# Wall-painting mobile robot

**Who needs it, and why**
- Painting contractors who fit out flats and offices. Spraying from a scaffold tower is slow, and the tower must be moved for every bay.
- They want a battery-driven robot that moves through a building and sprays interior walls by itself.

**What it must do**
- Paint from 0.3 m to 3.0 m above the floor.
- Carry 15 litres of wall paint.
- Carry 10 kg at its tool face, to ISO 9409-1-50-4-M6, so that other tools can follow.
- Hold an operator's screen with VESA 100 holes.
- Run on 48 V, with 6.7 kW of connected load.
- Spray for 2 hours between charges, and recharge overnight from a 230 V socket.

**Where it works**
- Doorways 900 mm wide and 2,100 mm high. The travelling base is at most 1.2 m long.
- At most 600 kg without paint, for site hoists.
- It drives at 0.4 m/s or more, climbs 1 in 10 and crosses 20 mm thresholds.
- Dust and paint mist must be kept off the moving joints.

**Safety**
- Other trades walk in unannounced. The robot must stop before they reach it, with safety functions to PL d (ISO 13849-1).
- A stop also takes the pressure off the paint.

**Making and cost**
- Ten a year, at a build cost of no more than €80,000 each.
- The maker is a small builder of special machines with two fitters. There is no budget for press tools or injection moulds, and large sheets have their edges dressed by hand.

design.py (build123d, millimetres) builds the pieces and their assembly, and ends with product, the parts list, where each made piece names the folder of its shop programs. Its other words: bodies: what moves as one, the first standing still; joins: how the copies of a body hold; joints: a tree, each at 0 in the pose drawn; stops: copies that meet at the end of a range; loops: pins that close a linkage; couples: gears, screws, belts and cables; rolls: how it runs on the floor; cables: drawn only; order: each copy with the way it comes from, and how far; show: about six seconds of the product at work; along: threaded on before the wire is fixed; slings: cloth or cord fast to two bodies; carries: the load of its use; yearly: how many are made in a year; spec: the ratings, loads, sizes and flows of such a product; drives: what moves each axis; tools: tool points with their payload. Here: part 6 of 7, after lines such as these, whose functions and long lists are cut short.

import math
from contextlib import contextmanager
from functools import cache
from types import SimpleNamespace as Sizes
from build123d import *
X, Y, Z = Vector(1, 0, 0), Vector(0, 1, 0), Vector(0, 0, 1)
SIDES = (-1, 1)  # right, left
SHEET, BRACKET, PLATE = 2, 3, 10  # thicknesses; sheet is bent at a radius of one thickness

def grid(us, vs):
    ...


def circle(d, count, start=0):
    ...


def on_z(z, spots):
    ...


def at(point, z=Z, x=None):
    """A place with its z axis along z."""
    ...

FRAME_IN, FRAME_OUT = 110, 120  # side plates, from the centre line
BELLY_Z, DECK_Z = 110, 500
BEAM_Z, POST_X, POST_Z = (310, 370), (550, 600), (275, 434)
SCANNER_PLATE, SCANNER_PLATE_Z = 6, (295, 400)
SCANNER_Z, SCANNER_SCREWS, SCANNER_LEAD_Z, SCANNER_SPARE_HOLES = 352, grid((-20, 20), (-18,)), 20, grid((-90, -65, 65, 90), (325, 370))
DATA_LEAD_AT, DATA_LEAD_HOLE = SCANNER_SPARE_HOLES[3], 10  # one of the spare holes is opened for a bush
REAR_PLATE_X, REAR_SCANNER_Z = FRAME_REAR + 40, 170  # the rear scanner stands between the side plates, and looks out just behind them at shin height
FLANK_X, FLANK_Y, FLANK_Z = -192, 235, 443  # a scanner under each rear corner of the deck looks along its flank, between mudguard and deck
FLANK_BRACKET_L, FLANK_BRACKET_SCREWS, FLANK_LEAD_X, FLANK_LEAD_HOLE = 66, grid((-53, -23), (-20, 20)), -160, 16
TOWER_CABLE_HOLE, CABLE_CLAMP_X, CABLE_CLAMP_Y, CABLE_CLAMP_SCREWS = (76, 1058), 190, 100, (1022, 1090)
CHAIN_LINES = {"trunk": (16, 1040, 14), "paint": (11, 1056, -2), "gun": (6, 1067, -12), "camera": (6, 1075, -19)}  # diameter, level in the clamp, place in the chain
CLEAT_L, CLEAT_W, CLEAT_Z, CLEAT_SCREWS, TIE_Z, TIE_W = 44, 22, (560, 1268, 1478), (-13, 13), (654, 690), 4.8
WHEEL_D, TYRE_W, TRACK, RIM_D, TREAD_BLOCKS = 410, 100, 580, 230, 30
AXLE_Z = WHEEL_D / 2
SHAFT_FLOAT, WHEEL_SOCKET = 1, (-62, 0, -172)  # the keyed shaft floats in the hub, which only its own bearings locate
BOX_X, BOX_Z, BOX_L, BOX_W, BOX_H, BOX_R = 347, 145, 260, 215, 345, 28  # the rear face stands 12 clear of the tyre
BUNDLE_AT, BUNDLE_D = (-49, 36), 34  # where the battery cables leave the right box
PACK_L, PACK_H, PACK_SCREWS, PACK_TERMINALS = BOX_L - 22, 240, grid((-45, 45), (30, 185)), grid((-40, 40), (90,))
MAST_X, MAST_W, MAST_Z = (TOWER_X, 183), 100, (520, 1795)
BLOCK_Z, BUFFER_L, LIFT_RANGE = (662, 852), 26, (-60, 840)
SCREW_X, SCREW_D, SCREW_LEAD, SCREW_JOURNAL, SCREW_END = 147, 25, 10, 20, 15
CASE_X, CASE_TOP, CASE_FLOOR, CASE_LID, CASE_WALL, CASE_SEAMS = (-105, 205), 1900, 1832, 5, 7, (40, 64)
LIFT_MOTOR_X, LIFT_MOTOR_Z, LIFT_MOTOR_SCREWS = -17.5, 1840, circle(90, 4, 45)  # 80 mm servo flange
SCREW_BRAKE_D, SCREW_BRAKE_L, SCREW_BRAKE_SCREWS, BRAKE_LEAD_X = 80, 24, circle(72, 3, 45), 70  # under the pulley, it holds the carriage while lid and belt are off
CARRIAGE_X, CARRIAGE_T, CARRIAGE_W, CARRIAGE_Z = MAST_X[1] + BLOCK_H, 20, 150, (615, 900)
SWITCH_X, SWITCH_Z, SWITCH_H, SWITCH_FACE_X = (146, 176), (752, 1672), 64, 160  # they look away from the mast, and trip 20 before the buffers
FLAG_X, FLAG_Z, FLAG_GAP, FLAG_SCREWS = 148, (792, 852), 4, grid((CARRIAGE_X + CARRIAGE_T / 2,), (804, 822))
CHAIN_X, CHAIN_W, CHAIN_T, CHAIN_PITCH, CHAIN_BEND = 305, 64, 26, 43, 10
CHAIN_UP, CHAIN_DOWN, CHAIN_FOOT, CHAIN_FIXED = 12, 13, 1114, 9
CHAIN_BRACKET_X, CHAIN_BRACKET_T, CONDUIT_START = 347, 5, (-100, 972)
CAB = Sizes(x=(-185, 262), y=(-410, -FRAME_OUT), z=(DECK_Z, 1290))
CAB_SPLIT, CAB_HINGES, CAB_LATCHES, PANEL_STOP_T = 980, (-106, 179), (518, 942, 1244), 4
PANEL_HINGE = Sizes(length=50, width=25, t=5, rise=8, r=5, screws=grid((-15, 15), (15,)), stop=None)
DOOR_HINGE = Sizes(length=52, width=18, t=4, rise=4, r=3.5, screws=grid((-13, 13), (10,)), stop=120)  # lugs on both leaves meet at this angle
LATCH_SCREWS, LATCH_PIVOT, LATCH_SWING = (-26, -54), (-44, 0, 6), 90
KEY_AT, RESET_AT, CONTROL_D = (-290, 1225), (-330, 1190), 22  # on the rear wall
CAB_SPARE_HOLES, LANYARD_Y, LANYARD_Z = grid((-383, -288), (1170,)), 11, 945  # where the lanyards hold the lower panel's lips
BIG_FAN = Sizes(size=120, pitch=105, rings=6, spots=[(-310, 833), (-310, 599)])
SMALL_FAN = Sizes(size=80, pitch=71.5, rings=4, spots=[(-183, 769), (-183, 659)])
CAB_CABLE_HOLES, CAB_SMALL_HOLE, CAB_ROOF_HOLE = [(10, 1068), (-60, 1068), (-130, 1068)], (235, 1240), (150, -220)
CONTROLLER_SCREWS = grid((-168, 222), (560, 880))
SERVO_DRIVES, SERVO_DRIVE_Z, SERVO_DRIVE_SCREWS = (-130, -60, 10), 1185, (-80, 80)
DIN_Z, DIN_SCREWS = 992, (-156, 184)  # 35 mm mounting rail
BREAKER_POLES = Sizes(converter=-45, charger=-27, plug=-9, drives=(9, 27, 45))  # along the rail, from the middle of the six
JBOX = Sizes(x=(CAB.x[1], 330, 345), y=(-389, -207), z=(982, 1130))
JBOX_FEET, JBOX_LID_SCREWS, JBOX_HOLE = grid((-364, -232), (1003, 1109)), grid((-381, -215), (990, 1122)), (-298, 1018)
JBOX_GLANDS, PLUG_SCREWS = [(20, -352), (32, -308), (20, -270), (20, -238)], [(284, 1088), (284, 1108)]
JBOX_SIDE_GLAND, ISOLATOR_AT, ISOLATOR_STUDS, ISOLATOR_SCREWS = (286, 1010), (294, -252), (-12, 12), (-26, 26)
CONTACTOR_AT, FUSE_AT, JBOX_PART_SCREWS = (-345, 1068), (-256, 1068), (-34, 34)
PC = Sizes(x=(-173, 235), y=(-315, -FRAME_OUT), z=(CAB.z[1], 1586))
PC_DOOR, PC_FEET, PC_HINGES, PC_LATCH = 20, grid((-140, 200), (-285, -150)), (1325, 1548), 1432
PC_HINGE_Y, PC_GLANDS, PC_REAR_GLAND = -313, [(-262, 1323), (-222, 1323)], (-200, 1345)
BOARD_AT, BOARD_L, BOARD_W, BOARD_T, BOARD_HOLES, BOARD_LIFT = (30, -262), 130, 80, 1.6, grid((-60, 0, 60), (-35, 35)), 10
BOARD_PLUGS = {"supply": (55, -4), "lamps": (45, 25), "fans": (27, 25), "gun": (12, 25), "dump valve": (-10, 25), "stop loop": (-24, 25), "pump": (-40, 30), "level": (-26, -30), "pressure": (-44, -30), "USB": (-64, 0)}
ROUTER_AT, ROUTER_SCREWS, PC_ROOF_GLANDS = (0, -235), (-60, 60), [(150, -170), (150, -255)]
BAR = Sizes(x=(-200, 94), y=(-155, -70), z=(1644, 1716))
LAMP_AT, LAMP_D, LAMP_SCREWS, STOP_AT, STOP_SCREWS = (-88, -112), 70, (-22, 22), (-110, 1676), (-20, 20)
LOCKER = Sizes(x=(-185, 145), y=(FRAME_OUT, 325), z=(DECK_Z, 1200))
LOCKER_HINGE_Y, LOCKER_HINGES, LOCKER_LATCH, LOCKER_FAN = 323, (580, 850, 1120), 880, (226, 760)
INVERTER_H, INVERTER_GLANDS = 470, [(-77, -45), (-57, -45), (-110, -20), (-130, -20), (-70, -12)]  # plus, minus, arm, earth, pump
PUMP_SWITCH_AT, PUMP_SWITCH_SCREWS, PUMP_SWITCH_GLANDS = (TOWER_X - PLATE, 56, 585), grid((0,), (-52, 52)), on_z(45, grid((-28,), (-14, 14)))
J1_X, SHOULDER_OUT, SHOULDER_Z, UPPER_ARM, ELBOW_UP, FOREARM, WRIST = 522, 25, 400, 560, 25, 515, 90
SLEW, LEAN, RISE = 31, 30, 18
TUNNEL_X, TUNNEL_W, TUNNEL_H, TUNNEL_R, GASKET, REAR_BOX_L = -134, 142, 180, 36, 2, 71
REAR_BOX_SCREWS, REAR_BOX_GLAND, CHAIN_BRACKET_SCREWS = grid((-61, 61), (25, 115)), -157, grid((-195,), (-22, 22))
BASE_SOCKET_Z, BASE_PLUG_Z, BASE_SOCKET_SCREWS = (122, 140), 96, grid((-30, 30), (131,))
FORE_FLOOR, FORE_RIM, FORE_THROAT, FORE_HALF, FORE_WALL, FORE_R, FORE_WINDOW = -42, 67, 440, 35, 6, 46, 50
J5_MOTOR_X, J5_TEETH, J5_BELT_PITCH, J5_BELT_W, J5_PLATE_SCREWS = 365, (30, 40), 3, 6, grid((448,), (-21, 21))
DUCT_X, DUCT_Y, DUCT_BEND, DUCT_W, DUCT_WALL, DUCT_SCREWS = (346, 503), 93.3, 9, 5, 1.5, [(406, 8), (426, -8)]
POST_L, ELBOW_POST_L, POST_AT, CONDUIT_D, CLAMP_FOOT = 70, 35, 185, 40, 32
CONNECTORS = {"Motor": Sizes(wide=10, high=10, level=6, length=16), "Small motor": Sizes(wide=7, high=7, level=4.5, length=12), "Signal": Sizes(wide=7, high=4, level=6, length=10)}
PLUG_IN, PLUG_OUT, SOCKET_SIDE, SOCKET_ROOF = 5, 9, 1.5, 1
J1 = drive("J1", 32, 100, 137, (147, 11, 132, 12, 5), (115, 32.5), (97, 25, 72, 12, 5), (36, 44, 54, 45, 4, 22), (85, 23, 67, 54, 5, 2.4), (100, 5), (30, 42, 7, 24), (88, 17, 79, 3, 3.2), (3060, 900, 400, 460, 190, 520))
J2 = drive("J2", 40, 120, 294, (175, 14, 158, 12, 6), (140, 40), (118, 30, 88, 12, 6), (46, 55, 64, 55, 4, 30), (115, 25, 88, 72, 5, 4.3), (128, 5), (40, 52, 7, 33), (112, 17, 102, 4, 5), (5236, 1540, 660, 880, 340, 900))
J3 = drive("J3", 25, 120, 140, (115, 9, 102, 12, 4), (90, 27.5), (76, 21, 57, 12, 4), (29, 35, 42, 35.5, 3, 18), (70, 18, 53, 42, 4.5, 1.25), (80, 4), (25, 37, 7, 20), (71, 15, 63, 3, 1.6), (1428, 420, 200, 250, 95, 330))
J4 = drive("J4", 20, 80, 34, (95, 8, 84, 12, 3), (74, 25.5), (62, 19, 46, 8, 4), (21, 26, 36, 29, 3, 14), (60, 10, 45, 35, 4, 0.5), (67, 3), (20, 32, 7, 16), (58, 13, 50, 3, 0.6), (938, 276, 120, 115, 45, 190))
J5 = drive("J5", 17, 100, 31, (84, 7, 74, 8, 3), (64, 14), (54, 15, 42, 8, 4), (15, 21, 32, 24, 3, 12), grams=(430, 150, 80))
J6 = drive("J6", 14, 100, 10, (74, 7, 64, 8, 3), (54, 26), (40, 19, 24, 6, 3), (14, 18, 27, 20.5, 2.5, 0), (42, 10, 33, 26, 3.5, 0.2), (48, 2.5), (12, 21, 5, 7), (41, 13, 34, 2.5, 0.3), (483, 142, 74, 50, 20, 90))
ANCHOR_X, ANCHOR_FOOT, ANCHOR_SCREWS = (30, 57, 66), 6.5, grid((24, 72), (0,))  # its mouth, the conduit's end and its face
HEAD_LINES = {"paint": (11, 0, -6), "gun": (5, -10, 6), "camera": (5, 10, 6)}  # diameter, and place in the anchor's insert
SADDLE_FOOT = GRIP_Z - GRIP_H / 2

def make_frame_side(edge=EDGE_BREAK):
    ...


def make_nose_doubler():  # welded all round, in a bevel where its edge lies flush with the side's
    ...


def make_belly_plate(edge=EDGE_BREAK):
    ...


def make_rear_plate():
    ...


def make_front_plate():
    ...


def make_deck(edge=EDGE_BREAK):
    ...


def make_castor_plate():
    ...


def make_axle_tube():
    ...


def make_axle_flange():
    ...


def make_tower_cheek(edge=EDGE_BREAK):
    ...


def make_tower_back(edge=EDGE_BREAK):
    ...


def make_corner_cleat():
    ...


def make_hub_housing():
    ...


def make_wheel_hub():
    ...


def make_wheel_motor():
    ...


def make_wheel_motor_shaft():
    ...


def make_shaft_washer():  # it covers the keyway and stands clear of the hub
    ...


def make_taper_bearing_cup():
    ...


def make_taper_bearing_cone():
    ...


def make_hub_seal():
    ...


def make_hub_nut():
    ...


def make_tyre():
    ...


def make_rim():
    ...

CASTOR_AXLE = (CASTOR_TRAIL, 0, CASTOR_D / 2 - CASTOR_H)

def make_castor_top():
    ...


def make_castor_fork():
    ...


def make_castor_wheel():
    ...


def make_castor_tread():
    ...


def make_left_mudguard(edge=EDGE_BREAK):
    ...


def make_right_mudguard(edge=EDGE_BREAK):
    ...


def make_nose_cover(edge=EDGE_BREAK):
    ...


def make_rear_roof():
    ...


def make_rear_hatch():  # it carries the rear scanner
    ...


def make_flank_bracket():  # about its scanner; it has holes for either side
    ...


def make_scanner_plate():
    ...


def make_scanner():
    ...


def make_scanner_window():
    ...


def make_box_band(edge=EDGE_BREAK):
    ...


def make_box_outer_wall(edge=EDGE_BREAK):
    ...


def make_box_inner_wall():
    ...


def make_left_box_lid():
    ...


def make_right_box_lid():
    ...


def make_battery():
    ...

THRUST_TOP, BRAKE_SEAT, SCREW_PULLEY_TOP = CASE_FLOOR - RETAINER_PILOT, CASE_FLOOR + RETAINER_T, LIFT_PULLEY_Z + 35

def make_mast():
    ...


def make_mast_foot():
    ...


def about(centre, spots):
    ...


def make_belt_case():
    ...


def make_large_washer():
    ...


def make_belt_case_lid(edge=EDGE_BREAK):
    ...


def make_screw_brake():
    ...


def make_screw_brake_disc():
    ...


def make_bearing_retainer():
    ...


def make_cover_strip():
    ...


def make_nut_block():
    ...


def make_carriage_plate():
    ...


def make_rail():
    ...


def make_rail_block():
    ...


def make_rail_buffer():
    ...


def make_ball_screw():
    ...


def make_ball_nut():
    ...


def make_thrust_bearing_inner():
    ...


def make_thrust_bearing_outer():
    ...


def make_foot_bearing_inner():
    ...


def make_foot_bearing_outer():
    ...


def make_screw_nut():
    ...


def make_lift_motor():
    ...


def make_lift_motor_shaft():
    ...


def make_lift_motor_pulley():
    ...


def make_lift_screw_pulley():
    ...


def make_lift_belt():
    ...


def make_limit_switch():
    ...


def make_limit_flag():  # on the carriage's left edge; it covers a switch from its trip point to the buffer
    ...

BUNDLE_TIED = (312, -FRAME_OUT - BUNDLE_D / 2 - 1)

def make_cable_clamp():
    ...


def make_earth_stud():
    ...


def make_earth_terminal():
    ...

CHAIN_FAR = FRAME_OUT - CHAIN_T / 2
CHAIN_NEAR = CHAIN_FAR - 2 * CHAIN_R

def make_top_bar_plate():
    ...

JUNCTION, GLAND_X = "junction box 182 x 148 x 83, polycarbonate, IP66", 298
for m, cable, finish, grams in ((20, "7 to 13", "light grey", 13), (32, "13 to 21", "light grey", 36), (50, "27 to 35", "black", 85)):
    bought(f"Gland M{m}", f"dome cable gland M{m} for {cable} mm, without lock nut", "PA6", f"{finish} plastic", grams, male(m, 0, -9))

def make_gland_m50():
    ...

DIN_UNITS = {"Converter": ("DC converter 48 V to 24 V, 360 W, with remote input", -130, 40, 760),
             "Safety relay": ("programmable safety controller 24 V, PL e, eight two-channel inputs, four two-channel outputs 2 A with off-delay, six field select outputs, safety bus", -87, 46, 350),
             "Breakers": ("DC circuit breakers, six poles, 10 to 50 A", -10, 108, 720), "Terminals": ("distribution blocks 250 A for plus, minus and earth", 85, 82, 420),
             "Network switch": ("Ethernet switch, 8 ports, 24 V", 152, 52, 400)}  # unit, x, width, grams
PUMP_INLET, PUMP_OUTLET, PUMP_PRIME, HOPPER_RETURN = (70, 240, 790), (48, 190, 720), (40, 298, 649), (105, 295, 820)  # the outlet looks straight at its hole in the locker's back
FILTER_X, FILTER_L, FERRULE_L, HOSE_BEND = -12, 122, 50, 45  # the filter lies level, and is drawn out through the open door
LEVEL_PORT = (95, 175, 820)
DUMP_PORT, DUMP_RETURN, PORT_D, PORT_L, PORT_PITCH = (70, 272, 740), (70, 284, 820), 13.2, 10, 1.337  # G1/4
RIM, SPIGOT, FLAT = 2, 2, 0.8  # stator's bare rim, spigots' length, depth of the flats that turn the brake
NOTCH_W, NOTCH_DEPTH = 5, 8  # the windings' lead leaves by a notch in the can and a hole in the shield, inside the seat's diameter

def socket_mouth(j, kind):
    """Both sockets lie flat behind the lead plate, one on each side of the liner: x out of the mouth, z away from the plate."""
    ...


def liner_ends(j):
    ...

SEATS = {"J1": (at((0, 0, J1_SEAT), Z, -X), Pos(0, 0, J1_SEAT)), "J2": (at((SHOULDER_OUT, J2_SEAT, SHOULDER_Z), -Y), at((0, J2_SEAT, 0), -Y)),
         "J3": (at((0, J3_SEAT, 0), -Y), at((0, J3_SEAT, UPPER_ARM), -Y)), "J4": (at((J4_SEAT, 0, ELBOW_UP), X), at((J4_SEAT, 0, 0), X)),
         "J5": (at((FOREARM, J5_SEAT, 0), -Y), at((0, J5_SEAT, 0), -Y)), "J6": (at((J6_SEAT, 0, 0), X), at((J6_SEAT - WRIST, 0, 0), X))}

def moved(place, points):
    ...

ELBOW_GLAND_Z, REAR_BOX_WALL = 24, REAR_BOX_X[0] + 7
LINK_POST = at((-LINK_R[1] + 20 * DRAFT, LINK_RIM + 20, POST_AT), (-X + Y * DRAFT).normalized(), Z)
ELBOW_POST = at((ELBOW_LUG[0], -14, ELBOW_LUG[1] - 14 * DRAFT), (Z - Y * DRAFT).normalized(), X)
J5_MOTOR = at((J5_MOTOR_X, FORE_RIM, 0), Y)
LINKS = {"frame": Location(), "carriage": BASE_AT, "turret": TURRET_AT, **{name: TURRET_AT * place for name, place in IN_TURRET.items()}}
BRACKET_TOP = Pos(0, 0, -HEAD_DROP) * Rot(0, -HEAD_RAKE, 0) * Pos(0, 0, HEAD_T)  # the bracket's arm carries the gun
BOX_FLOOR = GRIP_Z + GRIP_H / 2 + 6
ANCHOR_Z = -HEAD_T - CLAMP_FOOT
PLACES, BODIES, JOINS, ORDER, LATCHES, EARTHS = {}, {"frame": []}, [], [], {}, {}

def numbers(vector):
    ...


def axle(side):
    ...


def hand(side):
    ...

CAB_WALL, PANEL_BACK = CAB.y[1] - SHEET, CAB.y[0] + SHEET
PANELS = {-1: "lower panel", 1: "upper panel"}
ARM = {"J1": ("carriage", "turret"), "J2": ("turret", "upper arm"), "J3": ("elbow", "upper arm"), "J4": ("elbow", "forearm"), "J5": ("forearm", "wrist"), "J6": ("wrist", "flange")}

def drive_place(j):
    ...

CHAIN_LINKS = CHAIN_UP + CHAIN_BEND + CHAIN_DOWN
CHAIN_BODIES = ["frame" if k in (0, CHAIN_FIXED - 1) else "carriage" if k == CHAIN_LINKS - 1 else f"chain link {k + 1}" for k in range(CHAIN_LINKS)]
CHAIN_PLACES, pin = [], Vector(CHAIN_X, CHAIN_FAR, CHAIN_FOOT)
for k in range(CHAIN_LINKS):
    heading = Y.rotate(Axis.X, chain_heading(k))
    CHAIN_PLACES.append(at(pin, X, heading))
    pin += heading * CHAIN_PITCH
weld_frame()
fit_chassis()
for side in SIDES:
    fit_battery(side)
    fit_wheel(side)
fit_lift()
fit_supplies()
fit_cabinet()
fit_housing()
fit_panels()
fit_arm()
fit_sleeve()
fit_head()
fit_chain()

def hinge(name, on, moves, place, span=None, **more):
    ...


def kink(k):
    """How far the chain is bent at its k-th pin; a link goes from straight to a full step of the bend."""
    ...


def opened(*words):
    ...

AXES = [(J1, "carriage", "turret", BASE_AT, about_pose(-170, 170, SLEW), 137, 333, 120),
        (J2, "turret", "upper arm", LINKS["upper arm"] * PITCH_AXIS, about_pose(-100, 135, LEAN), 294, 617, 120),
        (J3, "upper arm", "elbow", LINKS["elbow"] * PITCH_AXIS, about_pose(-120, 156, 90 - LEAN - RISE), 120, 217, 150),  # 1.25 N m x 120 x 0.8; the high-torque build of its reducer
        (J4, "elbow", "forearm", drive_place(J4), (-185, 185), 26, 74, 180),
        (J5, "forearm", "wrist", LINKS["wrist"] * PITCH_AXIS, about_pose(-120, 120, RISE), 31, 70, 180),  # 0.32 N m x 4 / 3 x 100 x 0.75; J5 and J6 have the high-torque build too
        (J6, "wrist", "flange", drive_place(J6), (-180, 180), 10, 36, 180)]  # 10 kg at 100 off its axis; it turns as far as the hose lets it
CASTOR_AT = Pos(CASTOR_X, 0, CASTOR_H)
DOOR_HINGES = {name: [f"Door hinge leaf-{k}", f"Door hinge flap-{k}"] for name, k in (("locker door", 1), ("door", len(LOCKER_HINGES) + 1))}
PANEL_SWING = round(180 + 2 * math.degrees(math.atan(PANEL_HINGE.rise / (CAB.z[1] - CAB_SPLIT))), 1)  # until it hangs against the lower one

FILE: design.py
JOINTS = [*[hinge(f"{hand(side)} wheel", "frame", f"{hand(side)} wheel", at((0, side * TRACK / 2, AXLE_Z), Y)) for side in SIDES],
          hinge("castor swivel", "frame", "castor fork", CASTOR_AT), hinge("castor wheel", "castor fork", "castor wheel", CASTOR_AT * at(CASTOR_AXLE, Y)),
          {"name": "lift", "type": "slide", "on": "frame", "moves": "carriage", "at": [CARRIAGE_X, 0, sum(BLOCK_Z) / 2], "axis": [0, 0, 1], "range": list(LIFT_RANGE)},
          hinge("ball screw", "frame", "ball screw", Pos(SCREW_X, 0, CASE_FLOOR)), hinge("lift motor", "frame", "lift motor", Pos(LIFT_MOTOR_X, 0, LIFT_MOTOR_Z)),
          *[hinge(j.name, on, moves, place, span) for j, on, moves, place, span, *_ in AXES],
          *[hinge(f"{j.name} input", ARM[j.name][0], f"{j.name} input", drive_place(j)) for j, *_ in AXES],
          hinge("J5 motor", "forearm", "J5 motor", LINKS["forearm"] * J5_MOTOR),
          *[hinge(CHAIN_BODIES[k], CHAIN_BODIES[k - 1], CHAIN_BODIES[k], CHAIN_PLACES[k], (-30, 30), limp=True) for k in range(1, CHAIN_LINKS - 1) if k != CHAIN_FIXED - 1],
          *[hinge(name, "frame", name, place, (0, LATCH_SWING), holds_by=parts) for name, (place, parts) in LATCHES.items()],
          hinge("door", "frame", "door", Pos(PC.x[1] + DOOR_HINGE.rise, PC_HINGE_Y, sum(PC_HINGES) / 2), (0, DOOR_HINGE.stop), after=opened("door"), holds_by=DOOR_HINGES["door"]),
          hinge("locker door", "frame", "locker door", at((LOCKER.x[1] + DOOR_HINGE.rise, LOCKER_HINGE_Y, LOCKER_HINGES[1]), -Z), (0, DOOR_HINGE.stop), after=opened("locker"), holds_by=DOOR_HINGES["locker door"]),
          {"name": "panels", "type": "slide", "on": "frame", "moves": "lower panel", "at": [sum(CAB.x) / 2, CAB.y[0], CAB.z[0]], "axis": [0, -1, 0], "range": [0, 40], "comes_out": True,
           "after": opened("bottom", "middle", "top")},
          hinge("upper panel", "lower panel", "upper panel", at((sum(CAB_HINGES) / 2, CAB.y[0] - PANEL_HINGE.rise, CAB_SPLIT), X), (0, PANEL_SWING), after=opened("top"), holds_by=["Panel hinge leaf-1", "Panel hinge flap-1"])]
STOPS = [*[{"joint": name, "at": LATCH_SWING, "between": parts} for name, (_, parts) in LATCHES.items()],
         *[{"joint": name, "at": DOOR_HINGE.stop, "between": parts} for name, parts in DOOR_HINGES.items()], {"joint": "upper panel", "at": PANEL_SWING, "between": ["Upper panel-1", "Lower panel-1"]},
         {"joint": "panels", "at": 0, "between": ["Lower panel-1", "Panel stop-1"]},
         *[{"joint": "lift", "at": end, "between": [f"Rail block-{block_number}", f"Rail buffer-{buffer}"]} for end, block_number, buffer in zip(LIFT_RANGE, (2, 1), (1, 2))]]
COUPLES = [{"follows": "ball screw", "drive": "lift", "ratio": -360 / SCREW_LEAD, "between": ["Ball screw-1", "Ball nut-1"], "unit": True},
           {"follows": "lift motor", "drive": "ball screw", "between": ["Lift motor pulley-1", "Lift screw pulley-1"], "belt": "Lift belt-1"},
           *[{"follows": f"{j.name} input", "drive": j.name, "ratio": j.ratio * (1 if j in (J2, J5) else -1),
              "between": [f"{j.name} wave generator-1", f"{j.name} reducer output-1"], "unit": True} for j, *_ in AXES],
           {"follows": "J5 motor", "drive": "J5 input", "between": ["J5 motor pulley-1", "J5 pulley-1"], "belt": "J5 belt-1"}]
DRIVES = [*[{"joint": f"{hand(side)} wheel", "by": [f"Wheel motor-{k}", f"Wheel motor shaft-{k}"], "rated": 110, "peak": 240, "speed": 140, "brake": True} for k, side in enumerate(SIDES, 1)],
          {"joint": "lift", "by": ["Lift motor-1", "Lift motor shaft-1"], "rated": 2200, "peak": 4500, "speed": 200, "brake": True},
          *[{"joint": j.name, "by": [f"{j.name} stator-1", f"{j.name} rotor-1"] if j.motor else ["J5 motor-1", "J5 motor shaft-1"], "rated": rated, "peak": peak, "speed": speed, "brake": True}
            for j, *_, rated, peak, speed in AXES]]


def raised(links):
    """The lift's height, and the chain's angles, when its bend has rolled on by so many links."""
    return {"lift": 2 * CHAIN_PITCH * links, **{CHAIN_BODIES[k]: kink(k - links) - kink(k) for k in range(CHAIN_FIXED + 2, CHAIN_LINKS - 2)}}


SHOW = [{"move": {"roll": 400}, "seconds": 1},
        {"move": {"J1": -SLEW - 12, "J2": 8, "J3": 12, "J4": 0, "J5": 25, "J6": 0}, "seconds": 1},
        *[{"move": raised(k), "seconds": 0.25, "steady": True} for k in range(1, 7)],
        {"move": {"J1": -SLEW + 12, "J4": 20, "J6": -45}, "seconds": 0.7},
        *[{"move": raised(k), "seconds": 0.25, "steady": True} for k in range(5, -1, -1)],
        {"move": {f"J{k}": 0 for k in range(1, 7)}, "seconds": 1}]

# ================================================================ Cables and hoses
# 48 V, 200 A: two packs in parallel, each with its own 125 A fuse, then the lockable isolator and the main fuse. Inverter 109 A at 42 V, three drives 60 A and converter 9 A make 178 A.
# Behind the fuse, each on a breaker: the converter (16 A), the charger (32 A) and the charging plug (50 A).
# Through the contactor: the inverter, and on a 25 A breaker each the three servo drives (wheels and lift, 60 A peak). A branch is drawn as one lead; its return core ends on the minus block
# The lift's drive works the motor's brake and the screw's brake, and supplies and reads the two limit switches.
# 230 V, 22 A, from the inverter's residual-current breaker and fuses: the paint pump (2.2 kW) through its own contactor, and the arm controller (2 kVA), whose six drives and brake outputs reach J1 to J6 through the chain and the plug in the rear box.
# At each joint the phases and earth have a 600 V connector of their own (9 A on J1 to J3, where J2 peaks at 6 A; 5 A on J4 and J6); the encoder's socket carries only its signals and the brake's 24 V.
# 24 V, 15 A, from the converter, which the key switch starts: computer, screen, router, switch, four scanners, safety controller, the arm controller's logic and the interface board, 10 A in all.
# The board switches the gun's solenoid, the dump valve, the pump's contactor, the lamps and five fans, and reads the hopper's level switch and the pump's pressure.
# The pump runs only on the computer's command, and stops when the level switch falls dry or the pressure stays low for 5 s; the robot then halts in its path and calls for paint.
# The safety controller reads the stop button and the four scanners, and has four outputs: safe stop, safe torque off, the contactor, and the board's stop loop, which alone feeds gun, dump valve and pump contactor.
# It picks the scanners' field set, through the select cores of their leads, from the wheels' safe speed and the arm's safe zone, which it reads on the bus. Driving: arm folded, field by speed and way.
# Spraying: 3.1 m round J1, cut back to the wall ahead, on the left or on the right; the wall is watched as a contour, so that an opening in it trips the field too.
# A scanner opens safe stop and the stop loop: all axes brake on their path and stand under power, the gun shuts, the pump stops, and the dump valve's spring lets the pressure off into the hopper.
# Screen, locker and reset button lie inside the fields: nothing moves while anyone is there, and work goes on 2 s after all four fields are clear.
# The stop button does the same, and after 0.5 s opens safe torque off and the contactor, so that all brakes close by their springs. Only the reset button closes these again; it starts nothing.
# Frame, cabinet, both panels, locker, locker door and arm have an earth stud each; an earth core in each arm lead bonds that drive's link; the paint hose conducts, and earths the gun through the pump.
CABLES = []
POWER, PLUS, EARTH, SIGNAL, MOTOR, HOSE, RED = "black rubber", "red rubber", "#9bbf2a rubber", "dark grey rubber", "#e0661a rubber", "#1f3fb8 rubber", "#b98c8e rubber"


def world(*points, body="frame"):
    return [(body, Vector(p)) for p in points]


def on(link, *points, place=Location()):
    return [(link, p) for p in moved(LINKS[link] * place, points)]


def cable(d, finish, stations):
    points = [p for _, p in stations]
    chords = [(b - a).normalized() for a, b in zip(points, points[1:])]
    CABLES.append({"d": d, "finish": finish, "through": [[body, numbers(p), numbers((a + b).normalized())] for (body, p), a, b in zip(stations, chords[:1] + chords, chords + chords[-1:])]})


def out_of_cabinet(lane, hole=0):
    """Through the cabinet's back wall, in one of eight places round a hole, or in its middle."""
    x, z = about(CAB_CABLE_HOLES[hole], circle(32, 8) + [(0, 0)])[lane]
    return world((x, -150, z), (x, -105, z))


def out_of_junction(lane):
    y, z = about(JBOX_HOLE, circle(26, 5))[lane]
    return world((282, y, z), (245, y, z))


def terminal(name, x=0, y=-184):
    """Up from the top of a unit on the rail."""
    x += DIN_UNITS[name][1]
    return world((x, y, DIN_TOP), (x, y - 4, DIN_TOP + 22))


def link_units(d, finish, a, b, y):
    (_, p), (_, q) = a[1], b[1]
    cable(d, finish, a + world(((p.X + q.X) / 2, y, DIN_TOP + 42)) + b[::-1])


def in_chain(x):
    return [(body, (place * Pos(CHAIN_PITCH / 2, 0, x)).position) for body, place in zip(CHAIN_BODIES, CHAIN_PLACES)]


def to_chain(line):
    """Through the tower's back, the clamp on its cheek and the chain."""
    _, z, x = CHAIN_LINES[line]
    y, level = about(TOWER_CABLE_HOLE, {"trunk": [(0, -12)], "paint": [(2, 3)], "gun": [(8, 13)], "camera": [(-2, 15)]}[line])[0]
    return (world((75, y - 6, level), (108, y + 6, level), (FLAG_X - 3, CABLE_CLAMP_Y - 3, z), *[(CABLE_CLAMP_X + u, CABLE_CLAMP_Y, z) for u in (-12, 12)], (CHAIN_X + x + z - CHAIN_FOOT, CABLE_CLAMP_Y + 1, z), (CHAIN_X + x, CHAIN_FAR, CHAIN_FOOT - 4)) + in_chain(x)
            + world((CHAIN_X + x, CHAIN_NEAR + 2, 1045), body="carriage"))


# Supply; the main leads are 35 mm2, for 105 degrees C
MAIN = 10.5
TERMINAL_Z, DIN_TOP, BUNDLE_Y, MAIN_GLAND_Y = BOX_Z + PACK_H + 19, DIN_Z + 48, -FRAME_OUT - BUNDLE_AT[1], JBOX_GLANDS[1][1]
FUSE_IN, FUSE_OUT = ((306, FUSE_AT[0], FUSE_AT[1] + z) for z in (-19, 19))
CONTACTOR_IN, CONTACTOR_OUT = ((330, CONTACTOR_AT[0] + y, CONTACTOR_AT[1]) for y in (13, -13))
for x, lane, finish in ((BOX_X - 40, -6, POWER), (BOX_X + 40, 6, PLUS)):
    cable(MAIN, finish, world((x, 210, TERMINAL_Z), *[(BOX_X + lane, y, TERMINAL_Z) for y in (135, 90, -90, -135)], (x, -210, TERMINAL_Z)))
    cable(MAIN, finish, world((x, -210, TERMINAL_Z + 4), ((x + GLAND_X) / 2, -178, TERMINAL_Z + 28), (GLAND_X + lane, BUNDLE_Y, 465), (GLAND_X + lane, BUNDLE_Y, 495)))
cable(BUNDLE_D, "#1c1719 rubber", world((GLAND_X, BUNDLE_Y, 485), (GLAND_X, BUNDLE_Y, 530), *[(*BUNDLE_TIED, z) for z in (TIE_Z[0] - 10, TIE_Z[1] + 10)], (310, -166, 785), (306, -235, 850), (300, -294, 905)))
cable(2 * MAIN, "#e8401c rubber", world((300, -294, 905), (GLAND_X, MAIN_GLAND_Y, 950), (GLAND_X, MAIN_GLAND_Y, 992)))
ISOLATOR_IN, ISOLATOR_OUT = on_z(JBOX.z[1] - 16, about(ISOLATOR_AT, grid((0,), ISOLATOR_STUDS)))
cable(MAIN, PLUS, world((GLAND_X + 5, MAIN_GLAND_Y, 985), (300, -300, 1040), (286, -296, 1090), ISOLATOR_IN))
cable(MAIN, PLUS, world(ISOLATOR_OUT, (304, -222, 1090), (310, -226, 1060), FUSE_IN))
cable(MAIN, PLUS, world(FUSE_OUT, (326, -292, 1086), CONTACTOR_IN))
cable(MAIN, PLUS, world(CONTACTOR_OUT, (332, -352, 1030), (312, -322, 1022)) + out_of_junction(2) + world((170, -285, 1040), (85, -245, 1085)) + terminal("Terminals", -28)[::-1])
cable(MAIN, POWER, world((GLAND_X - 5, MAIN_GLAND_Y, 985)) + out_of_junction(3) + world((175, -272, 1030), (110, -235, 1082)) + terminal("Terminals")[::-1])
cable(8, PLUS, world(FUSE_OUT, (312, -284, 1072), (302, -292, 1044)) + out_of_junction(1) + world((160, -300, 1050), (0, -260, 1088)) + terminal("Breakers", -36)[::-1])
cable(10, "#e8401c rubber", world((302, -296, 905), (GLAND_X, -335, 925), (GLAND_X, JBOX_GLANDS[0][1], 958), (GLAND_X, JBOX_GLANDS[0][1], 992), (304, -330, 1010)) + out_of_junction(4)[:1])  # the packs' sense leads
cable(12, POWER, world((284, -397, 1080), (285, -416, 1055), (286, -438, 1026), *[(JBOX_SIDE_GLAND[0], JBOX.y[0] + y, JBOX_SIDE_GLAND[1]) for y in (-28, 12)], (298, -335, 1008))
      + out_of_junction(4) + world((160, -312, 1020), (10, -275, 1075)) + terminal("Breakers", BREAKER_POLES.plug, -165)[::-1])
link_units(8, PLUS, terminal("Terminals", -28, -150), terminal("Breakers", 40, -170), -165)
link_units(6, POWER, terminal("Breakers", BREAKER_POLES.converter), terminal("Converter", 10), -200)
INVERTER_ENDS = [world(*[(*spot, DECK_Z + INVERTER_H + z) for z in (0, 16)]) for spot in INVERTER_GLANDS]

for x, lane, finish, end in ((-34, 0, PLUS, INVERTER_ENDS[0]), (6, 8, POWER, INVERTER_ENDS[1])):
    cable(MAIN, finish, terminal("Terminals", x, -168) + world((x / 2, -205 + x / 2, 1084)) + out_of_cabinet(lane, 1) + world((x / 2 - 60, -60, 1040)) + end[::-1])
cable(9, POWER, terminal("Breakers", BREAKER_POLES.charger, -160) + out_of_cabinet(4, 1) + world((-120, -80, 1030), (-190, -68, 985), (-208, -60, 900), (-225, -55, 605)))
cable(9, SIGNAL, INVERTER_ENDS[2] + world((-100, -40, 1030)) + out_of_cabinet(5, 1)[::-1] + world((-70, -215, 1062), (-76, -300, 1010), (-82, -335, 940)))
PUMP_SWITCH_ENDS = [world(*moved(Pos(*PUMP_SWITCH_AT), [Vector(p) + Z * z for z in (0, 16, 24)])) for p in PUMP_SWITCH_GLANDS]
cable(9, SIGNAL, INVERTER_ENDS[4] + world((-48, 2, 1018), (10, 28, 1012), (48, 40, 950), (62, 42, 800)) + PUMP_SWITCH_ENDS[0][::-1])
cable(9, SIGNAL, PUMP_SWITCH_ENDS[1] + world((40, 76, 690), (26, 86, 730), (18, 104, 752), (14, 125, 757), (4, 158, 758), (-45, 178, 745), (-82, 212, 700), (-90, 226, 657)))
# Earth
EARTH_BAR = [terminal("Terminals", 22 + 7 * (k % 3), -140 - 20 * (k // 3))[::-1] for k in range(6)]
cable(4, EARTH, EARTHS["cabinet"] + EARTH_BAR[0])
cable(4, EARTH, EARTHS["frame"] + world((70, -70, 1085)) + out_of_cabinet(1)[::-1] + EARTH_BAR[1])
cable(4, EARTH, INVERTER_ENDS[3] + world((-118, -50, 1050)) + out_of_cabinet(3, 1)[::-1] + world((0, -172, 1092)) + EARTH_BAR[2])
cable(4, EARTH, EARTHS["locker"] + world((-10, 142, 755), (-2, 118, 752), (-2, 96, 790), (-20, 92, 990), (-50, 0, 1070)) + out_of_cabinet(2, 1)[::-1] + world((10, -178, 1096)) + EARTH_BAR[3])
cable(4, EARTH, EARTHS["locker door"] + world((118, 320, 715), (130, 270, 720), (126, 200, 770), (95, 134, 812), (-20, 134, 800), (-80, 140, 785)) + EARTHS["locker"][:1])
for body, bar in zip(PANELS.values(), EARTH_BAR[4:]):
    cable(4, EARTH, EARTHS[body] + world((40, -365, 975), (60, -320, 965), (105, -290, 1060)) + bar)
for screw, lip in zip(CONTROLLER_SCREWS[1::2], (CAB.x[0] + 4, CAB.x[1] - 4)):  # the panels' lanyards, from under the controller's upper screws
    cable(2, "stainless steel", world((screw[0], CAB_WALL - 7, screw[1]), (screw[0], -190, 850), (screw[0], -290, 905)) + world((screw[0], -375, LANYARD_Z - 10), (lip, CAB.y[0] + LANYARD_Y, LANYARD_Z), body="lower panel"))
# Wheel and lift drives: supply, and one lead each for motor, brake and encoder
for pole, x in zip(BREAKER_POLES.drives, SERVO_DRIVES):
    cable(9, POWER, terminal("Breakers", pole) + world((pole - 19, -235, 1085), (x - 9, -290, 1105), (x - 9, -266, 1140)))
for x, side, lane in zip(SERVO_DRIVES, SIDES, (4, 3)):
    cable(11, MOTOR, world((x - 9, -266, 1185), (x + 10, -300, 1150), (x + 25, -250, 1092)) + out_of_cabinet(lane)
          + world((48, 10 * side - 40, 1010), (55, 10 * side, 880), (55, 10 * side, 520), (55, 10 * side, 470), (-20, 30 * side, 380), (-130, 35 * side, 290))
          + world(*moved(axle(side), [Vector(WHEEL_SOCKET) + X * x for x in (-45, -10, 10)])))
cable(11, MOTOR, world((1, -266, 1185), (30, -295, 1150), (35, -235, 1092)) + out_of_cabinet(2) + world((30, -50, 1130), (10, -20, 1400), (LIFT_MOTOR_X, 0, LIFT_MOTOR_Z - 175)))
cable(4, SIGNAL, world((1, -266, 1200), (34, -300, 1160), (40, -235, 1098)) + out_of_cabinet(2) + world((38, -50, 1130), (50, -10, 1400), *[(BRAKE_LEAD_X, 0, z) for z in (1750, MAST_Z[1] - 5, CASE_FLOOR + 5)], (BRAKE_LEAD_X + 14, 0, BRAKE_SEAT + 14), (SCREW_X - SCREW_BRAKE_D / 2, 0, BRAKE_SEAT + 16)))
for z, end in zip(SWITCH_Z, SIDES):
    cable(4, SIGNAL, world((1, -266, 1225 + 5 * end), (45, -290, 1190), (60, -200, 1100)) + out_of_cabinet(0)
          + world((55, 0, 1068), (70, 65, 1060 + 3 * end), (110, 65, 1060 + 3 * end), (132, 58, 1060 + 70 * end), (SWITCH_FACE_X - 6, 58, z - 90 * end), (SWITCH_FACE_X - 6, 58, z - SWITCH_H / 2 * end)))
# Start and stop
for unit, spot, x in (("Converter", KEY_AT, -14), ("Safety relay", RESET_AT, -16)):
    cable(4, SIGNAL, world((CAB.x[0] + 36, *spot), (-125, spot[0] - 10, spot[1] - 20), (-150, -310, 1110), (-146, -235, 1075)) + terminal(unit, x, -165)[::-1])
cable(5, POWER, world((BAR.x[0], *STOP_AT), (-175, -112, 1670), (-178, -140, 1620), (-205, -200, 1560), (-222, -230, 1490), (-195, -200, 1420), (-190, -130, 1380), (-150, -95, 1300), (-85, -85, 1120))
      + out_of_cabinet(1, 1)[::-1] + terminal("Safety relay", 16, -170)[::-1])
cable(4, SIGNAL, terminal("Safety relay", 8) + world((-20, -290, 1060), (160, -292, 1010)) + out_of_junction(0)[::-1] + world((296, -298, 1042), (296, CONTACTOR_AT[0] + 27, CONTACTOR_AT[1])))
cable(5, SIGNAL, terminal("Safety relay") + world((-60, -280, 1060), (40, -340, 1000), (78, -335, 940)))
for unit, y, z in (("Safety relay", -150, 1218), ("Network switch", -184, 1232)):  # safe torque off and the bus run from drive to drive
    cable(5, SIGNAL, terminal(unit, -8, y) + world((DIN_UNITS[unit][1] - 12, -285, 1110)) + world(*[(x - 9, -270, z) for x in SERVO_DRIVES[::1 if unit == "Safety relay" else -1]]))
# A scanner's lead has twelve cores: supply, two safety outputs, three select pairs, and two for its state
cable(6, SIGNAL, terminal("Safety relay", 16, -140) + out_of_cabinet(6) + world((60, -45, 1010), (68, 0, 880), (68, 0, 520), (68, 0, 470), (170, 0, 385), (330, 0, SCANNER_Z + SCANNER_LEAD_Z), (POST_X[1] + SCANNER_PLATE, 0, SCANNER_Z + SCANNER_LEAD_Z)))
cable(6, SIGNAL, terminal("Safety relay", 6, -140) + out_of_cabinet(5) + world((44, -50, 1000), (42, 0, 880), (42, 0, 520), (42, 0, 470), (-60, 0, 400), (-140, 0, 320), (-155, 0, 225), *[(REAR_PLATE_X + x, 0, REAR_SCANNER_Z + SCANNER_LEAD_Z) for x in (20, 5, -BRACKET)]))
for side, lane in zip(SIDES, (0, 1)):
    z = FLANK_Z + SCANNER_LEAD_Z
    cable(6, SIGNAL, terminal("Safety relay", 4 * side - 14, -188) + out_of_cabinet(lane, 2) + world((-85, -72, 1085 + 8 * lane), (10, -62, 1030 + 8 * lane), (36, 10 * side - 30, 950), (43, 10 * side, 860), (43, 10 * side, 520), (43, 10 * side, 475),
          (-20, 40 * side, 445), (-130, 70 * side, z), *[(FLANK_LEAD_X, y * side, z) for y in (FRAME_IN - 8, FRAME_IN, FRAME_OUT + 8)], *[(FLANK_X, (FLANK_Y + y) * side, z) for y in (-25, -8, 0)]))
# Computer, sensors and signals
cable(5, POWER, terminal("Converter", -6, -150) + world((-128, -260, 1062), (-106, -325, 1000), (-100, -335, 940)))  # it keeps the arm controller's logic alive through every stop
cable(5, POWER, terminal("Network switch", -6, -140) + world((60, -190, 1105), (-105, -185, 1092)) + out_of_cabinet(8, 2) + world((-95, -60, 1075), (15, -52, 1015), (62, -24, 940), (67, -10, 860), (67, -10, 520), (67, -10, 470), (170, -20, 385), (330, -40, 372),
      *[(POST_X[1] + x, *DATA_LEAD_AT) for x in (-12, -2, 10, 14)], (628, -62, 352), (634, -52, 312), (638, -30, 292), (638, -10, 302), (638, -6, SCANNER_Z - 30)))  # the front scanner's ranges, for the map
link_units(4, POWER, terminal("Converter", 14, -150), terminal("Safety relay", -16, -140), -150)
link_units(4, POWER, terminal("Converter", 6, -170), terminal("Network switch", -20), -215)
link_units(5, HOSE, terminal("Safety relay", 0, -165), terminal("Network switch", -14, -165), -225)
cable(5, HOSE, terminal("Network switch", 6) + world((160, -270, 1050), (158, -335, 940)))
ON_BOARD = {name: (BOARD_AT[0] + x, BOARD_AT[1] + y, PC.z[0] + SHEET + BOARD_LIFT + BOARD_T + 9) for name, (x, y) in BOARD_PLUGS.items()}
PLUG = {name: [(x, y, z), (x + 2, y, z + 22)] for name, (x, y, z) in ON_BOARD.items()}
cable(6, POWER, terminal("Converter") + world((-60, -310, 1080), (110, -260, 1160), (144, -226, 1270), (144, -226, 1310), (120, -250, 1345), *PLUG["supply"][::-1]))
cable(6, POWER, terminal("Converter", -10) + world((-70, -322, 1080), (115, -270, 1160), (156, -226, 1270), (156, -226, 1320), (120, -185, 1400), (58, -165, 1410)))
cable(5, HOSE, terminal("Network switch", 0, -165) + world((150, -205, 1160), (150, -210, 1270), (150, -210, 1320), (120, -170, 1420), (58, -160, 1430)))
cable(4, SIGNAL, world(ON_BOARD["USB"], (-60, -255, 1312), (-55, -215, 1335), (-30, -170, 1345), (-30, -160, 1365)))
for fan in (BIG_FAN, SMALL_FAN):
    for y, z in fan.spots:
        cable(3, POWER, world(*PLUG["fans"], (115, -215, 1335), (138, -212, 1305), (138, -212, 1270), (222, -240, 1120), (226, -240, 900), (228, -240, z + 40), (240, y + math.copysign(fan.size / 2, -240 - y), z)))
DOWN_FROM_BOARD = world((60, -215, 1350), (125, -200, 1335), (160, -210, 1305), (160, -210, 1270))
cable(5, SIGNAL, world(*PLUG["stop loop"]) + DOWN_FROM_BOARD + world((100, -250, 1130), (-40, -270, 1075)) + terminal("Safety relay", -8, -165)[::-1])
TO_LOCKER = world((90, -190, 1120), (-20, -185, 1095)) + out_of_cabinet(6, 1) + world((-40, 40, 1040), (-8, 94, 990), (6, 96, 800), (6, 112, 774), (6, 135, 774))
cable(5, SIGNAL, world(*PLUG["dump valve"]) + DOWN_FROM_BOARD + TO_LOCKER + world((14, 220, 768), (28, 300, 756), (DUMP_PORT[0] - 18, DUMP_PORT[1] + 44, DUMP_PORT[2])))
TO_PUMP = world((90, -190, 1120), (-20, -190, 1100), (-110, -185, 1085)) + out_of_cabinet(4, 2) + world((-120, 30, 1050), (-30, 96, 990), (-2, 98, 800))
cable(5, SIGNAL, world(*PLUG["pump"]) + DOWN_FROM_BOARD + TO_PUMP + world((8, 98, 680), (40, 100, 610), (PUMP_SWITCH_AT[0] - 36, PUMP_SWITCH_AT[1] + 28, PUMP_SWITCH_AT[2])))
for name, x, onward in (("level", 12, [(50, 158, 768), (88, 173, 776), Vector(LEVEL_PORT) - Z * 24]), ("pressure", 18, [(24, 180, 772), (30, 202, 758), (30, 204, PUMP_OUTLET[2] + 20)])):
    cable(4, SIGNAL, world(*PLUG[name]) + DOWN_FROM_BOARD + TO_PUMP + world((x, 112, 774), (x, 135, 774), *onward))
cable(3, POWER, world(*PLUG["fans"]) + DOWN_FROM_BOARD[1:] + TO_LOCKER + world((-40, 160, 800), (-130, 150, 805), (LOCKER.x[0] + 14, LOCKER_FAN[0] - BIG_FAN.size / 2, LOCKER_FAN[1] + 40)))
LAMP_GLAND, ROUTER_GLAND = ([(*spot, PC.z[1] + z) for z in (30, -14)] for spot in PC_ROOF_GLANDS)
cable(7, POWER, world((*LAMP_AT, BAR.z[1]), (*LAMP_AT, 1690), (-20, -120, 1640), (60, -162, 1632), (122, -168, 1642), *LAMP_GLAND, (110, -240, 1400), *PLUG["lamps"][::-1]))
cable(7, "#1a2fb0 rubber", world((92, -255, 1600), (112, -255, 1618), (134, -255, 1634), *ROUTER_GLAND, (125, -215, 1510), (58, -165, 1490)))
cable(8, "light grey rubber", world((-110, -170, 1366), (-140, -195, 1347), (PC.x[0], *PC_REAR_GLAND), (PC.x[0] - 30, *PC_REAR_GLAND), (-228, -250, 1320), (-250, -300, 1270), (-255, -280, 1170), (-200, -200, 1130), (-190, -110, 1125), (-100, -85, 1110))
      + out_of_cabinet(7, 1)[::-1] + terminal("Safety relay", 8, -165)[::-1])  # the computer reads the safety controller's state
cable(9, "#1a2fb0 rubber", world((92, -215, 1600), (150, -222, 1606), (236, -225, 1600), (252, -230, 1565), (248, -238, 1500), (254, -232, 1425), (268, -214, 1390), (268, -194, 1418), (256, -160, 1440), (255, -104, 1370), (232, -92, 1268), (230, -112, 1240), (230, -135, 1238), (190, -160, 1140))
      + terminal("Network switch", 18, -160)[::-1])
SCREEN_ENDS = world((225, -200, 1235), (160, -230, 1262), (158, -232, 1320), (125, -195, 1450), (58, -165, 1460)), world((215, -190, 1180), (60, -300, 1092), (-110, -235, 1080)) + terminal("Converter", 0, -165)[::-1]
for x, drop, end in zip((20, 70, 150), (0, 8, 4), (*SCREEN_ENDS, SCREEN_ENDS[0][:-1] + world((58, -150, 1475)))):  # supply and touch
    cable(5, POWER, world((x, -352, 1334), (x + 30, -350, 1312 - drop), (190, -348, 1302), body="door") + world((250, -322, 1360), (248, -250, 1372 - drop), (248, -150, 1340), (243, -108, 1290), (243, -104, 1255), (240, -135, 1236 + drop)) + end)
JBOX_ENDS = [(300, -300, 1004), (GLAND_X, MAIN_GLAND_Y + 6, 990)], [(318, -232, 1030), (326, -262, 1108), (310, -322, 1100), (300, CONTACTOR_AT[0], CONTACTOR_AT[1] + 27)]
for (y, z), x, (_, end), inside in zip(PC_GLANDS, (326, 312), JBOX_GLANDS[2:], JBOX_ENDS):  # the packs' data, and the contactor's feedback
    cable(10, RED, world((58, y + 80, 1385), (150, y + 10, 1358), (PC.x[1] - 14, y, z), (PC.x[1] + 35, y, z), (x - 10, -210, 1270), (x, -196, 1150), (x, -196, 1020), (x - 6, -200, 940), (x, (end - 205) / 2, 908), (GLAND_X, end, 945), (GLAND_X, end, 992), *inside))
# Through the chain: paint, the arm's trunk, and the head's leads. Paint hose and leads run on unbroken inside the conduit, where they aren't drawn
CONDUIT_MOUTH = world((CHAIN_BRACKET_X - 4, *CONDUIT_START), (CHAIN_BRACKET_X + 24, *CONDUIT_START), body="carriage")
cable(22, "clear", world((*PUMP_INLET[:2], 825), (*PUMP_INLET[:2], PUMP_INLET[2])))
cable(8, "clear", world(PUMP_PRIME, (58, 302, 684), (104, 298, 730), HOPPER_RETURN))
cable(8, "clear", world((*DUMP_RETURN[:2], DUMP_PORT[2] + 28), DUMP_RETURN))
HOSE_KNEE = Vector(PUMP_OUTLET[0], LOCKER.y[0] - 3, PUMP_OUTLET[2] + HOSE_BEND)
cable(11, HOSE, world(*[Vector(PUMP_OUTLET) - Y * y for y in (FERRULE_L - 26, FERRULE_L + 2)], *[HOSE_KNEE - Z.rotate(Axis.X, -turn) * HOSE_BEND for turn in (0, 30, 60, 90)], (44, 72, 830), (30, 70, 960), (30, 68, 1016), (43, 68, 1048))
      + to_chain("paint") + world((312, -130, 985), body="carriage") + CONDUIT_MOUTH)
HEAD_LEAD = world((304, -135, 1000), body="carriage") + CONDUIT_MOUTH
cable(6, SIGNAL, world(*PLUG["gun"], (120, -212, 1342), (150, -234, 1305), (150, -234, 1270), (80, -195, 1100)) + out_of_cabinet(7) + world((45, 10, 1066)) + to_chain("gun") + HEAD_LEAD)
cable(6, SIGNAL, world((58, -150, 1400), (115, -175, 1375), (140, -230, 1305), (140, -230, 1270), (72, -190, 1110)) + out_of_cabinet(1) + world((45, 10, 1078)) + to_chain("camera") + HEAD_LEAD)
cable(16, "dark grey rubber", world((-2, -335, 940), (4, -312, 1020), (10, -235, 1066)) + out_of_cabinet(8) + world((25, 10, 1052)) + to_chain("trunk")
      + world((326, -168, 965), (346, -118, 912), body="carriage") + on("carriage", *[(REAR_BOX_GLAND, y, TUNNEL_H + ELBOW_GLAND_Z) for y in (-52, -20)],
                                                                       (REAR_BOX_GLAND, -5, TUNNEL_H + ELBOW_GLAND_Z - 5), (REAR_BOX_GLAND, 0, TUNNEL_H + 4), (REAR_BOX_GLAND, 0, BASE_SOCKET_Z[1])))
cable(4, EARTH, EARTHS["arm"] + on("carriage", (-190, 46, 82), (-186, 48, 112), (-184, 42, BASE_SOCKET_Z[0] + 9)))
# Outside the arm, in a corrugated conduit, 2300 long, that is fast at the carriage and at the head and slides in its two guides.
# The curl at the wrist and the bows at shoulder and elbow hold 700 of slack; the folded elbow takes 160 of it, and J4 and J5 up to 230 each
CLAMP_EYES = [[(x, 0, length + CLAMP_FOOT) for x in (-14, 14)] for length in (POST_L, ELBOW_POST_L)]
cable(CONDUIT_D, "#3b3e48 plastic", world((CHAIN_BRACKET_X + 5, *CONDUIT_START), (CHAIN_BRACKET_X + 30, *CONDUIT_START), body="carriage") + on("turret", (-140, -75, 272), (-85, -135, 305), (-45, -150, 400), (-50, -125, 520))
      + on("upper arm", *CLAMP_EYES[0], place=LINK_POST) + on("upper arm", (-185, -62, 330), (-222, -40, 490)) + on("elbow", (-45, -20, 170)) + on("elbow", *CLAMP_EYES[1], place=ELBOW_POST)
      + on("forearm", (180, 50, 104), (268, 138, 32), (400, 150, -25)) + on("wrist", (20, 147, 12), (12, 88, 86), (-12, -10, 92), (-32, -70, 48), (-28, -84, -20), (20, -55, -76))
      + on("flange", (ANCHOR_X[0] - 14, 0, ANCHOR_Z), (ANCHOR_X[0], 0, ANCHOR_Z), (ANCHOR_X[1], 0, ANCHOR_Z), place=BRACKET_TOP))
for line, finish, onward in (("paint", "#7f8fb8 rubber", [(105, 0, -44), (137, 0, -31), (150, 0, 0), (150, 0, SADDLE_FOOT - 14)]),
                             ("gun", "light grey rubber", [(98, -27, -28), (122, -42, 10), (130, -36, 65), (132, -13, 90)]),
                             ("camera", "light grey rubber", [(96, 27, -28), (116, 42, 10), (120, 30, 62), (112, 4, BOX_FLOOR + 26), (80, 0, BOX_FLOOR + 30), (65, 0, BOX_FLOOR + 58)])):
    d, y, z = HEAD_LINES[line]
    cable(d, finish, on("flange", *[(x, y, ANCHOR_Z + z) for x in (*ANCHOR_X[1:], ANCHOR_X[2] + 6)], *onward, place=BRACKET_TOP))


def through_joint(j, k, count):
    """Along a joint's liner, from the motor's end to the output, as the k-th of count leads."""
    u, v = circle(j.liner - 7, count)[k] if count > 1 else (0, 0)
    (low, high), (carrier, _) = liner_ends(j), ARM[j.name]
    return on(carrier, (u, v, low - 3), (u, v, low + 6), (u, v, high - 6), (u, v, high + 2), place=SEATS[j.name][0])


def arm_lead(n):
    """From the plug in the rear box, through every joint before joint n, to where it parts into its two tails."""
    s = 4.5 * (n - 3.5)
    way = on("carriage", (REAR_BOX_GLAND - 8, 2 * s, BASE_PLUG_Z), (REAR_BOX_GLAND - 2, 1.5 * s, 80), (TUNNEL_X + 5, s, 70))
    if n == 1:
        return way + on("carriage", (-95, -10, 52), (-65, -8, 44))
    way += on("carriage", (-60, s + 12, 30), (-20, s / 2 + 2, 22)) + through_joint(J1, n - 2, 5) + on("turret", (6 + s, 2, 250), (SHOULDER_OUT + s, 16, 305), (SHOULDER_OUT + s, 40, 323), (SHOULDER_OUT + s, 54, 325))
    way += on("turret", (SHOULDER_OUT + s, 80, 327), (SHOULDER_OUT + s, 100, 336))
    if n == 2:
        return way + on("turret", (SHOULDER_OUT + 3, 110, 349), (SHOULDER_OUT + 18, 113, 354))
    way += on("turret", (SHOULDER_OUT + s, 114, 353), (SHOULDER_OUT + s, 120, 372), (SHOULDER_OUT + s, 120, 384)) + through_joint(J2, n - 3, 4)
    way += on("upper arm", (s, -80, 24), (s, -78, 110), (s, -78, 470), (s, -80, UPPER_ARM - 24)) + through_joint(J3, n - 3, 4)[::-1]
    if n == 3:
        return way + on("elbow", (11, 89, 0), (21, 90, 0))
    way += on("elbow", (12, 89, s - 14), (35, 79, s - 14), (45, 64, s / 2 - 9), (47.5, 46, s / 2 - 6), (48, 25, s), (50, 8, s + 4))
    if n == 4:
        return way + on("elbow", (62, 6, 18), (73, 15, 24), (77, 28, ELBOW_UP))
    way += on("elbow", (66, 2, s + 14)) + through_joint(J4, n - 5, 2) + on("forearm", (260, 12 * (n - 5), 0))
    if n == 5:
        return way + on("forearm", (J5_MOTOR_X - 20, -10, 0))
    (rear, front), level = DUCT_X, DUCT_Y + DUCT_WALL + 2.2
    way += on("forearm", (312, 38, 0), (rear - 11, FORE_RIM + 2, 0), (rear - 4, 85, 0), (rear, DUCT_Y, 0), (rear + DUCT_BEND, level, 0), (J5_MOTOR_X, level, 0), (front - 12, level, 0), (front, level, 0), (FOREARM - 3.5, DUCT_Y, 0))
    return way + through_joint(J5, 0, 1)[1:-1] + on("wrist", (-2, 34, 0), (-11, 28.4, 0), (-22, 27.5, 0), (-30, 27.5, 0))


# Where the power tail and the signal tail curl on their way to their plugs
TAILS = {"J1": ([(42, 16)], [(42, -14)]), "J2": ([(42, -26), (46, 4), (34, 21)], [(32, -42), (33, -30)]), "J3": ([(31, 6), (30, 15)], [(30, -8), (28, -17)]),
         "J4": ([(39, 1), (44, 7), (39, 13)], [(39, -1), (44, -8), (39, -15)]), "J6": ([(23, 5)], [(23, -9)])}


def round_drive(r, turn, z):
    return (*circle(2 * r, 1, turn)[0], z)


# Each lead is a screened bundle of thin-wall ETFE cores: phases and earth in one sheath, brake and encoder in another. It is threaded with bare crimp contacts, which then click into their plugs
for n, (j, d) in enumerate(zip((J1, J2, J3, J4, J5, J6), (6, 6, 5, 4, 4, 4)), 1):
    lead, link, place = arm_lead(n), ARM[j.name][0], SEATS[j.name][0]
    cable(d, MOTOR, lead)
    if j.motor:
        for kind, size, finish, curl in zip(j.sockets, (d - 2, 2), (MOTOR, SIGNAL), TAILS[j.name]):
            mouth = socket_mouth(j, kind)
            cable(size, finish, lead[-1:] + on(link, *on_z(mouth.position.Z, curl), *moved(mouth, [(PLUG_OUT + 6, 0, 0), (PLUG_OUT, 0, 0)]), place=place))
        # From the windings, round the brake, to the power socket, in a glass-fibre sleeve; and from the brake's coil to the encoder's board
        back, r = moved(socket_mouth(j, j.power), [(-CONNECTORS[j.power].length - x, 0, 0) for x in (6, 0)]), j.brake_d / 2
        cable(j.lead_hole - 1, SIGNAL, on(link, (j.stator / 2 - RIM - 1, 0, j.can_end + NOTCH_DEPTH - 2), (j.lead_r, 0, j.can_end + 1), (j.lead_r, 0, j.shield_end - 2),
                                          *[round_drive(j.lead_r, turn, z) for turn, z in ((15, j.shield_end - 10), (45, j.board_end), (75, j.plate_top), (105, j.plate_end - 3))], *back, place=place))
        cable(1.5, SIGNAL, on(link, round_drive(r, 215, j.brake_end + 5), round_drive(r + 3, 215, j.brake_end), round_drive(r, 215, j.board_end + 1), place=place))


def placed(name, piece):
    return [place * piece for place in PLACES[name]]


if __name__ == "__main__":
    assembly = Compound(children=[
        *placed("Belly plate", make_belly_plate()),  # Belly plate
        *placed("Frame side", make_frame_side()),  # Frame side
        *placed("Rear plate", make_rear_plate()),  # Rear plate
        *placed("Front plate", make_front_plate()),  # Front plate
        *placed("Nose doubler", make_nose_doubler()),  # Nose doubler
        *placed("Castor plate", make_castor_plate()),  # Castor plate
        *placed("Deck", make_deck()),  # Deck
        *placed("Tower back", make_tower_back()),  # Tower back
        *placed("Axle tube", make_axle_tube()),  # Axle tube
        *placed("Axle flange", make_axle_flange()),  # Axle flange
        *placed("Tower cheek", make_tower_cheek()),  # Tower cheek
        *placed("Earth stud", make_earth_stud()),  # Earth stud
        *placed("Earth terminal", make_earth_terminal()),  # Earth terminal
        *placed("Cable clamp", make_cable_clamp()),  # Cable clamp
        *placed("Rear roof", make_rear_roof()),  # Rear roof
        *placed("Castor top", make_castor_top()),  # Castor top
        *placed("Castor fork", make_castor_fork()),  # Castor fork
        *placed("Castor wheel", make_castor_wheel()),  # Castor wheel
        *placed("Castor tread", make_castor_tread()),  # Castor tread
        *placed("Scanner plate", make_scanner_plate()),  # Scanner plate
        *placed("Scanner", make_scanner()),  # Scanner
        *placed("Scanner window", make_scanner_window()),  # Scanner window
        *placed("Rear hatch", make_rear_hatch()),  # Rear hatch
        *placed("Flank bracket", make_flank_bracket()),  # Flank bracket
        *placed("Corner cleat", make_corner_cleat()),  # Corner cleat
        *placed("Nose cover", make_nose_cover()),  # Nose cover
        *placed("Box inner wall", make_box_inner_wall()),  # Box inner wall
        *placed("Box band", make_box_band()),  # Box band
        *placed("Battery", make_battery()),  # Battery
        *placed("Box outer wall", make_box_outer_wall()),  # Box outer wall
        *placed("Right box lid", make_right_box_lid()),  # Right box lid
        *placed("Gland M50", make_gland_m50()),  # Gland M50
        *placed("Hub housing", make_hub_housing()),  # Hub housing
        *placed("Taper bearing cup", make_taper_bearing_cup()),  # Taper bearing cup
        *placed("Taper bearing cone", make_taper_bearing_cone()),  # Taper bearing cone
        *placed("Hub seal", make_hub_seal()),  # Hub seal
        *placed("Wheel hub", make_wheel_hub()),  # Wheel hub
        *placed("Hub nut", make_hub_nut()),  # Hub nut
        *placed("Wheel motor", make_wheel_motor()),  # Wheel motor
        *placed("Wheel motor shaft", make_wheel_motor_shaft()),  # Wheel motor shaft
        *placed("Shaft washer", make_shaft_washer()),  # Shaft washer
        *placed("Rim", make_rim()),  # Rim
        *placed("Tyre", make_tyre()),  # Tyre
        *placed("Right mudguard", make_right_mudguard()),  # Right mudguard
        *placed("Left box lid", make_left_box_lid()),  # Left box lid
        *placed("Left mudguard", make_left_mudguard()),  # Left mudguard
        *placed("Mast", make_mast()),  # Mast
        *placed("Rail", make_rail()),  # Rail
        *placed("Ball screw", make_ball_screw()),  # Ball screw
        *placed("Ball nut", make_ball_nut()),  # Ball nut
        *placed("Nut block", make_nut_block()),  # Nut block
        *placed("Foot bearing inner", make_foot_bearing_inner()),  # Foot bearing inner
        *placed("Foot bearing outer", make_foot_bearing_outer()),  # Foot bearing outer
        *placed("Rail block", make_rail_block()),  # Rail block
        *placed("Rail buffer", make_rail_buffer()),  # Rail buffer
        *placed("Mast foot", make_mast_foot()),  # Mast foot
        *placed("Cover strip", make_cover_strip()),  # Cover strip
        *placed("Belt case", make_belt_case()),  # Belt case
        *placed("Thrust bearing inner", make_thrust_bearing_inner()),  # Thrust bearing inner
        *placed("Thrust bearing outer", make_thrust_bearing_outer()),  # Thrust bearing outer
        *placed("Screw nut", make_screw_nut()),  # Screw nut
        *placed("Bearing retainer", make_bearing_retainer()),  # Bearing retainer
        *placed("Screw brake", make_screw_brake()),  # Screw brake
        *placed("Screw brake disc", make_screw_brake_disc()),  # Screw brake disc
        *placed("Top bar plate", make_top_bar_plate()),  # Top bar plate
        *placed("Lift screw pulley", make_lift_screw_pulley()),  # Lift screw pulley
        *placed("Lift motor", make_lift_motor()),  # Lift motor
        *placed("Lift motor shaft", make_lift_motor_shaft()),  # Lift motor shaft
        *placed("Large washer", make_large_washer()),  # Large washer
        *placed("Lift motor pulley", make_lift_motor_pulley()),  # Lift motor pulley
        *placed("Lift belt", make_lift_belt()),  # Lift belt
        *placed("Belt case lid", make_belt_case_lid()),  # Belt case lid
        *placed("Limit switch", make_limit_switch()),  # Limit switch
        *placed("Carriage plate", make_carriage_plate()),  # Carriage plate
        *placed("Limit flag", make_limit_flag()),  # Limit flag
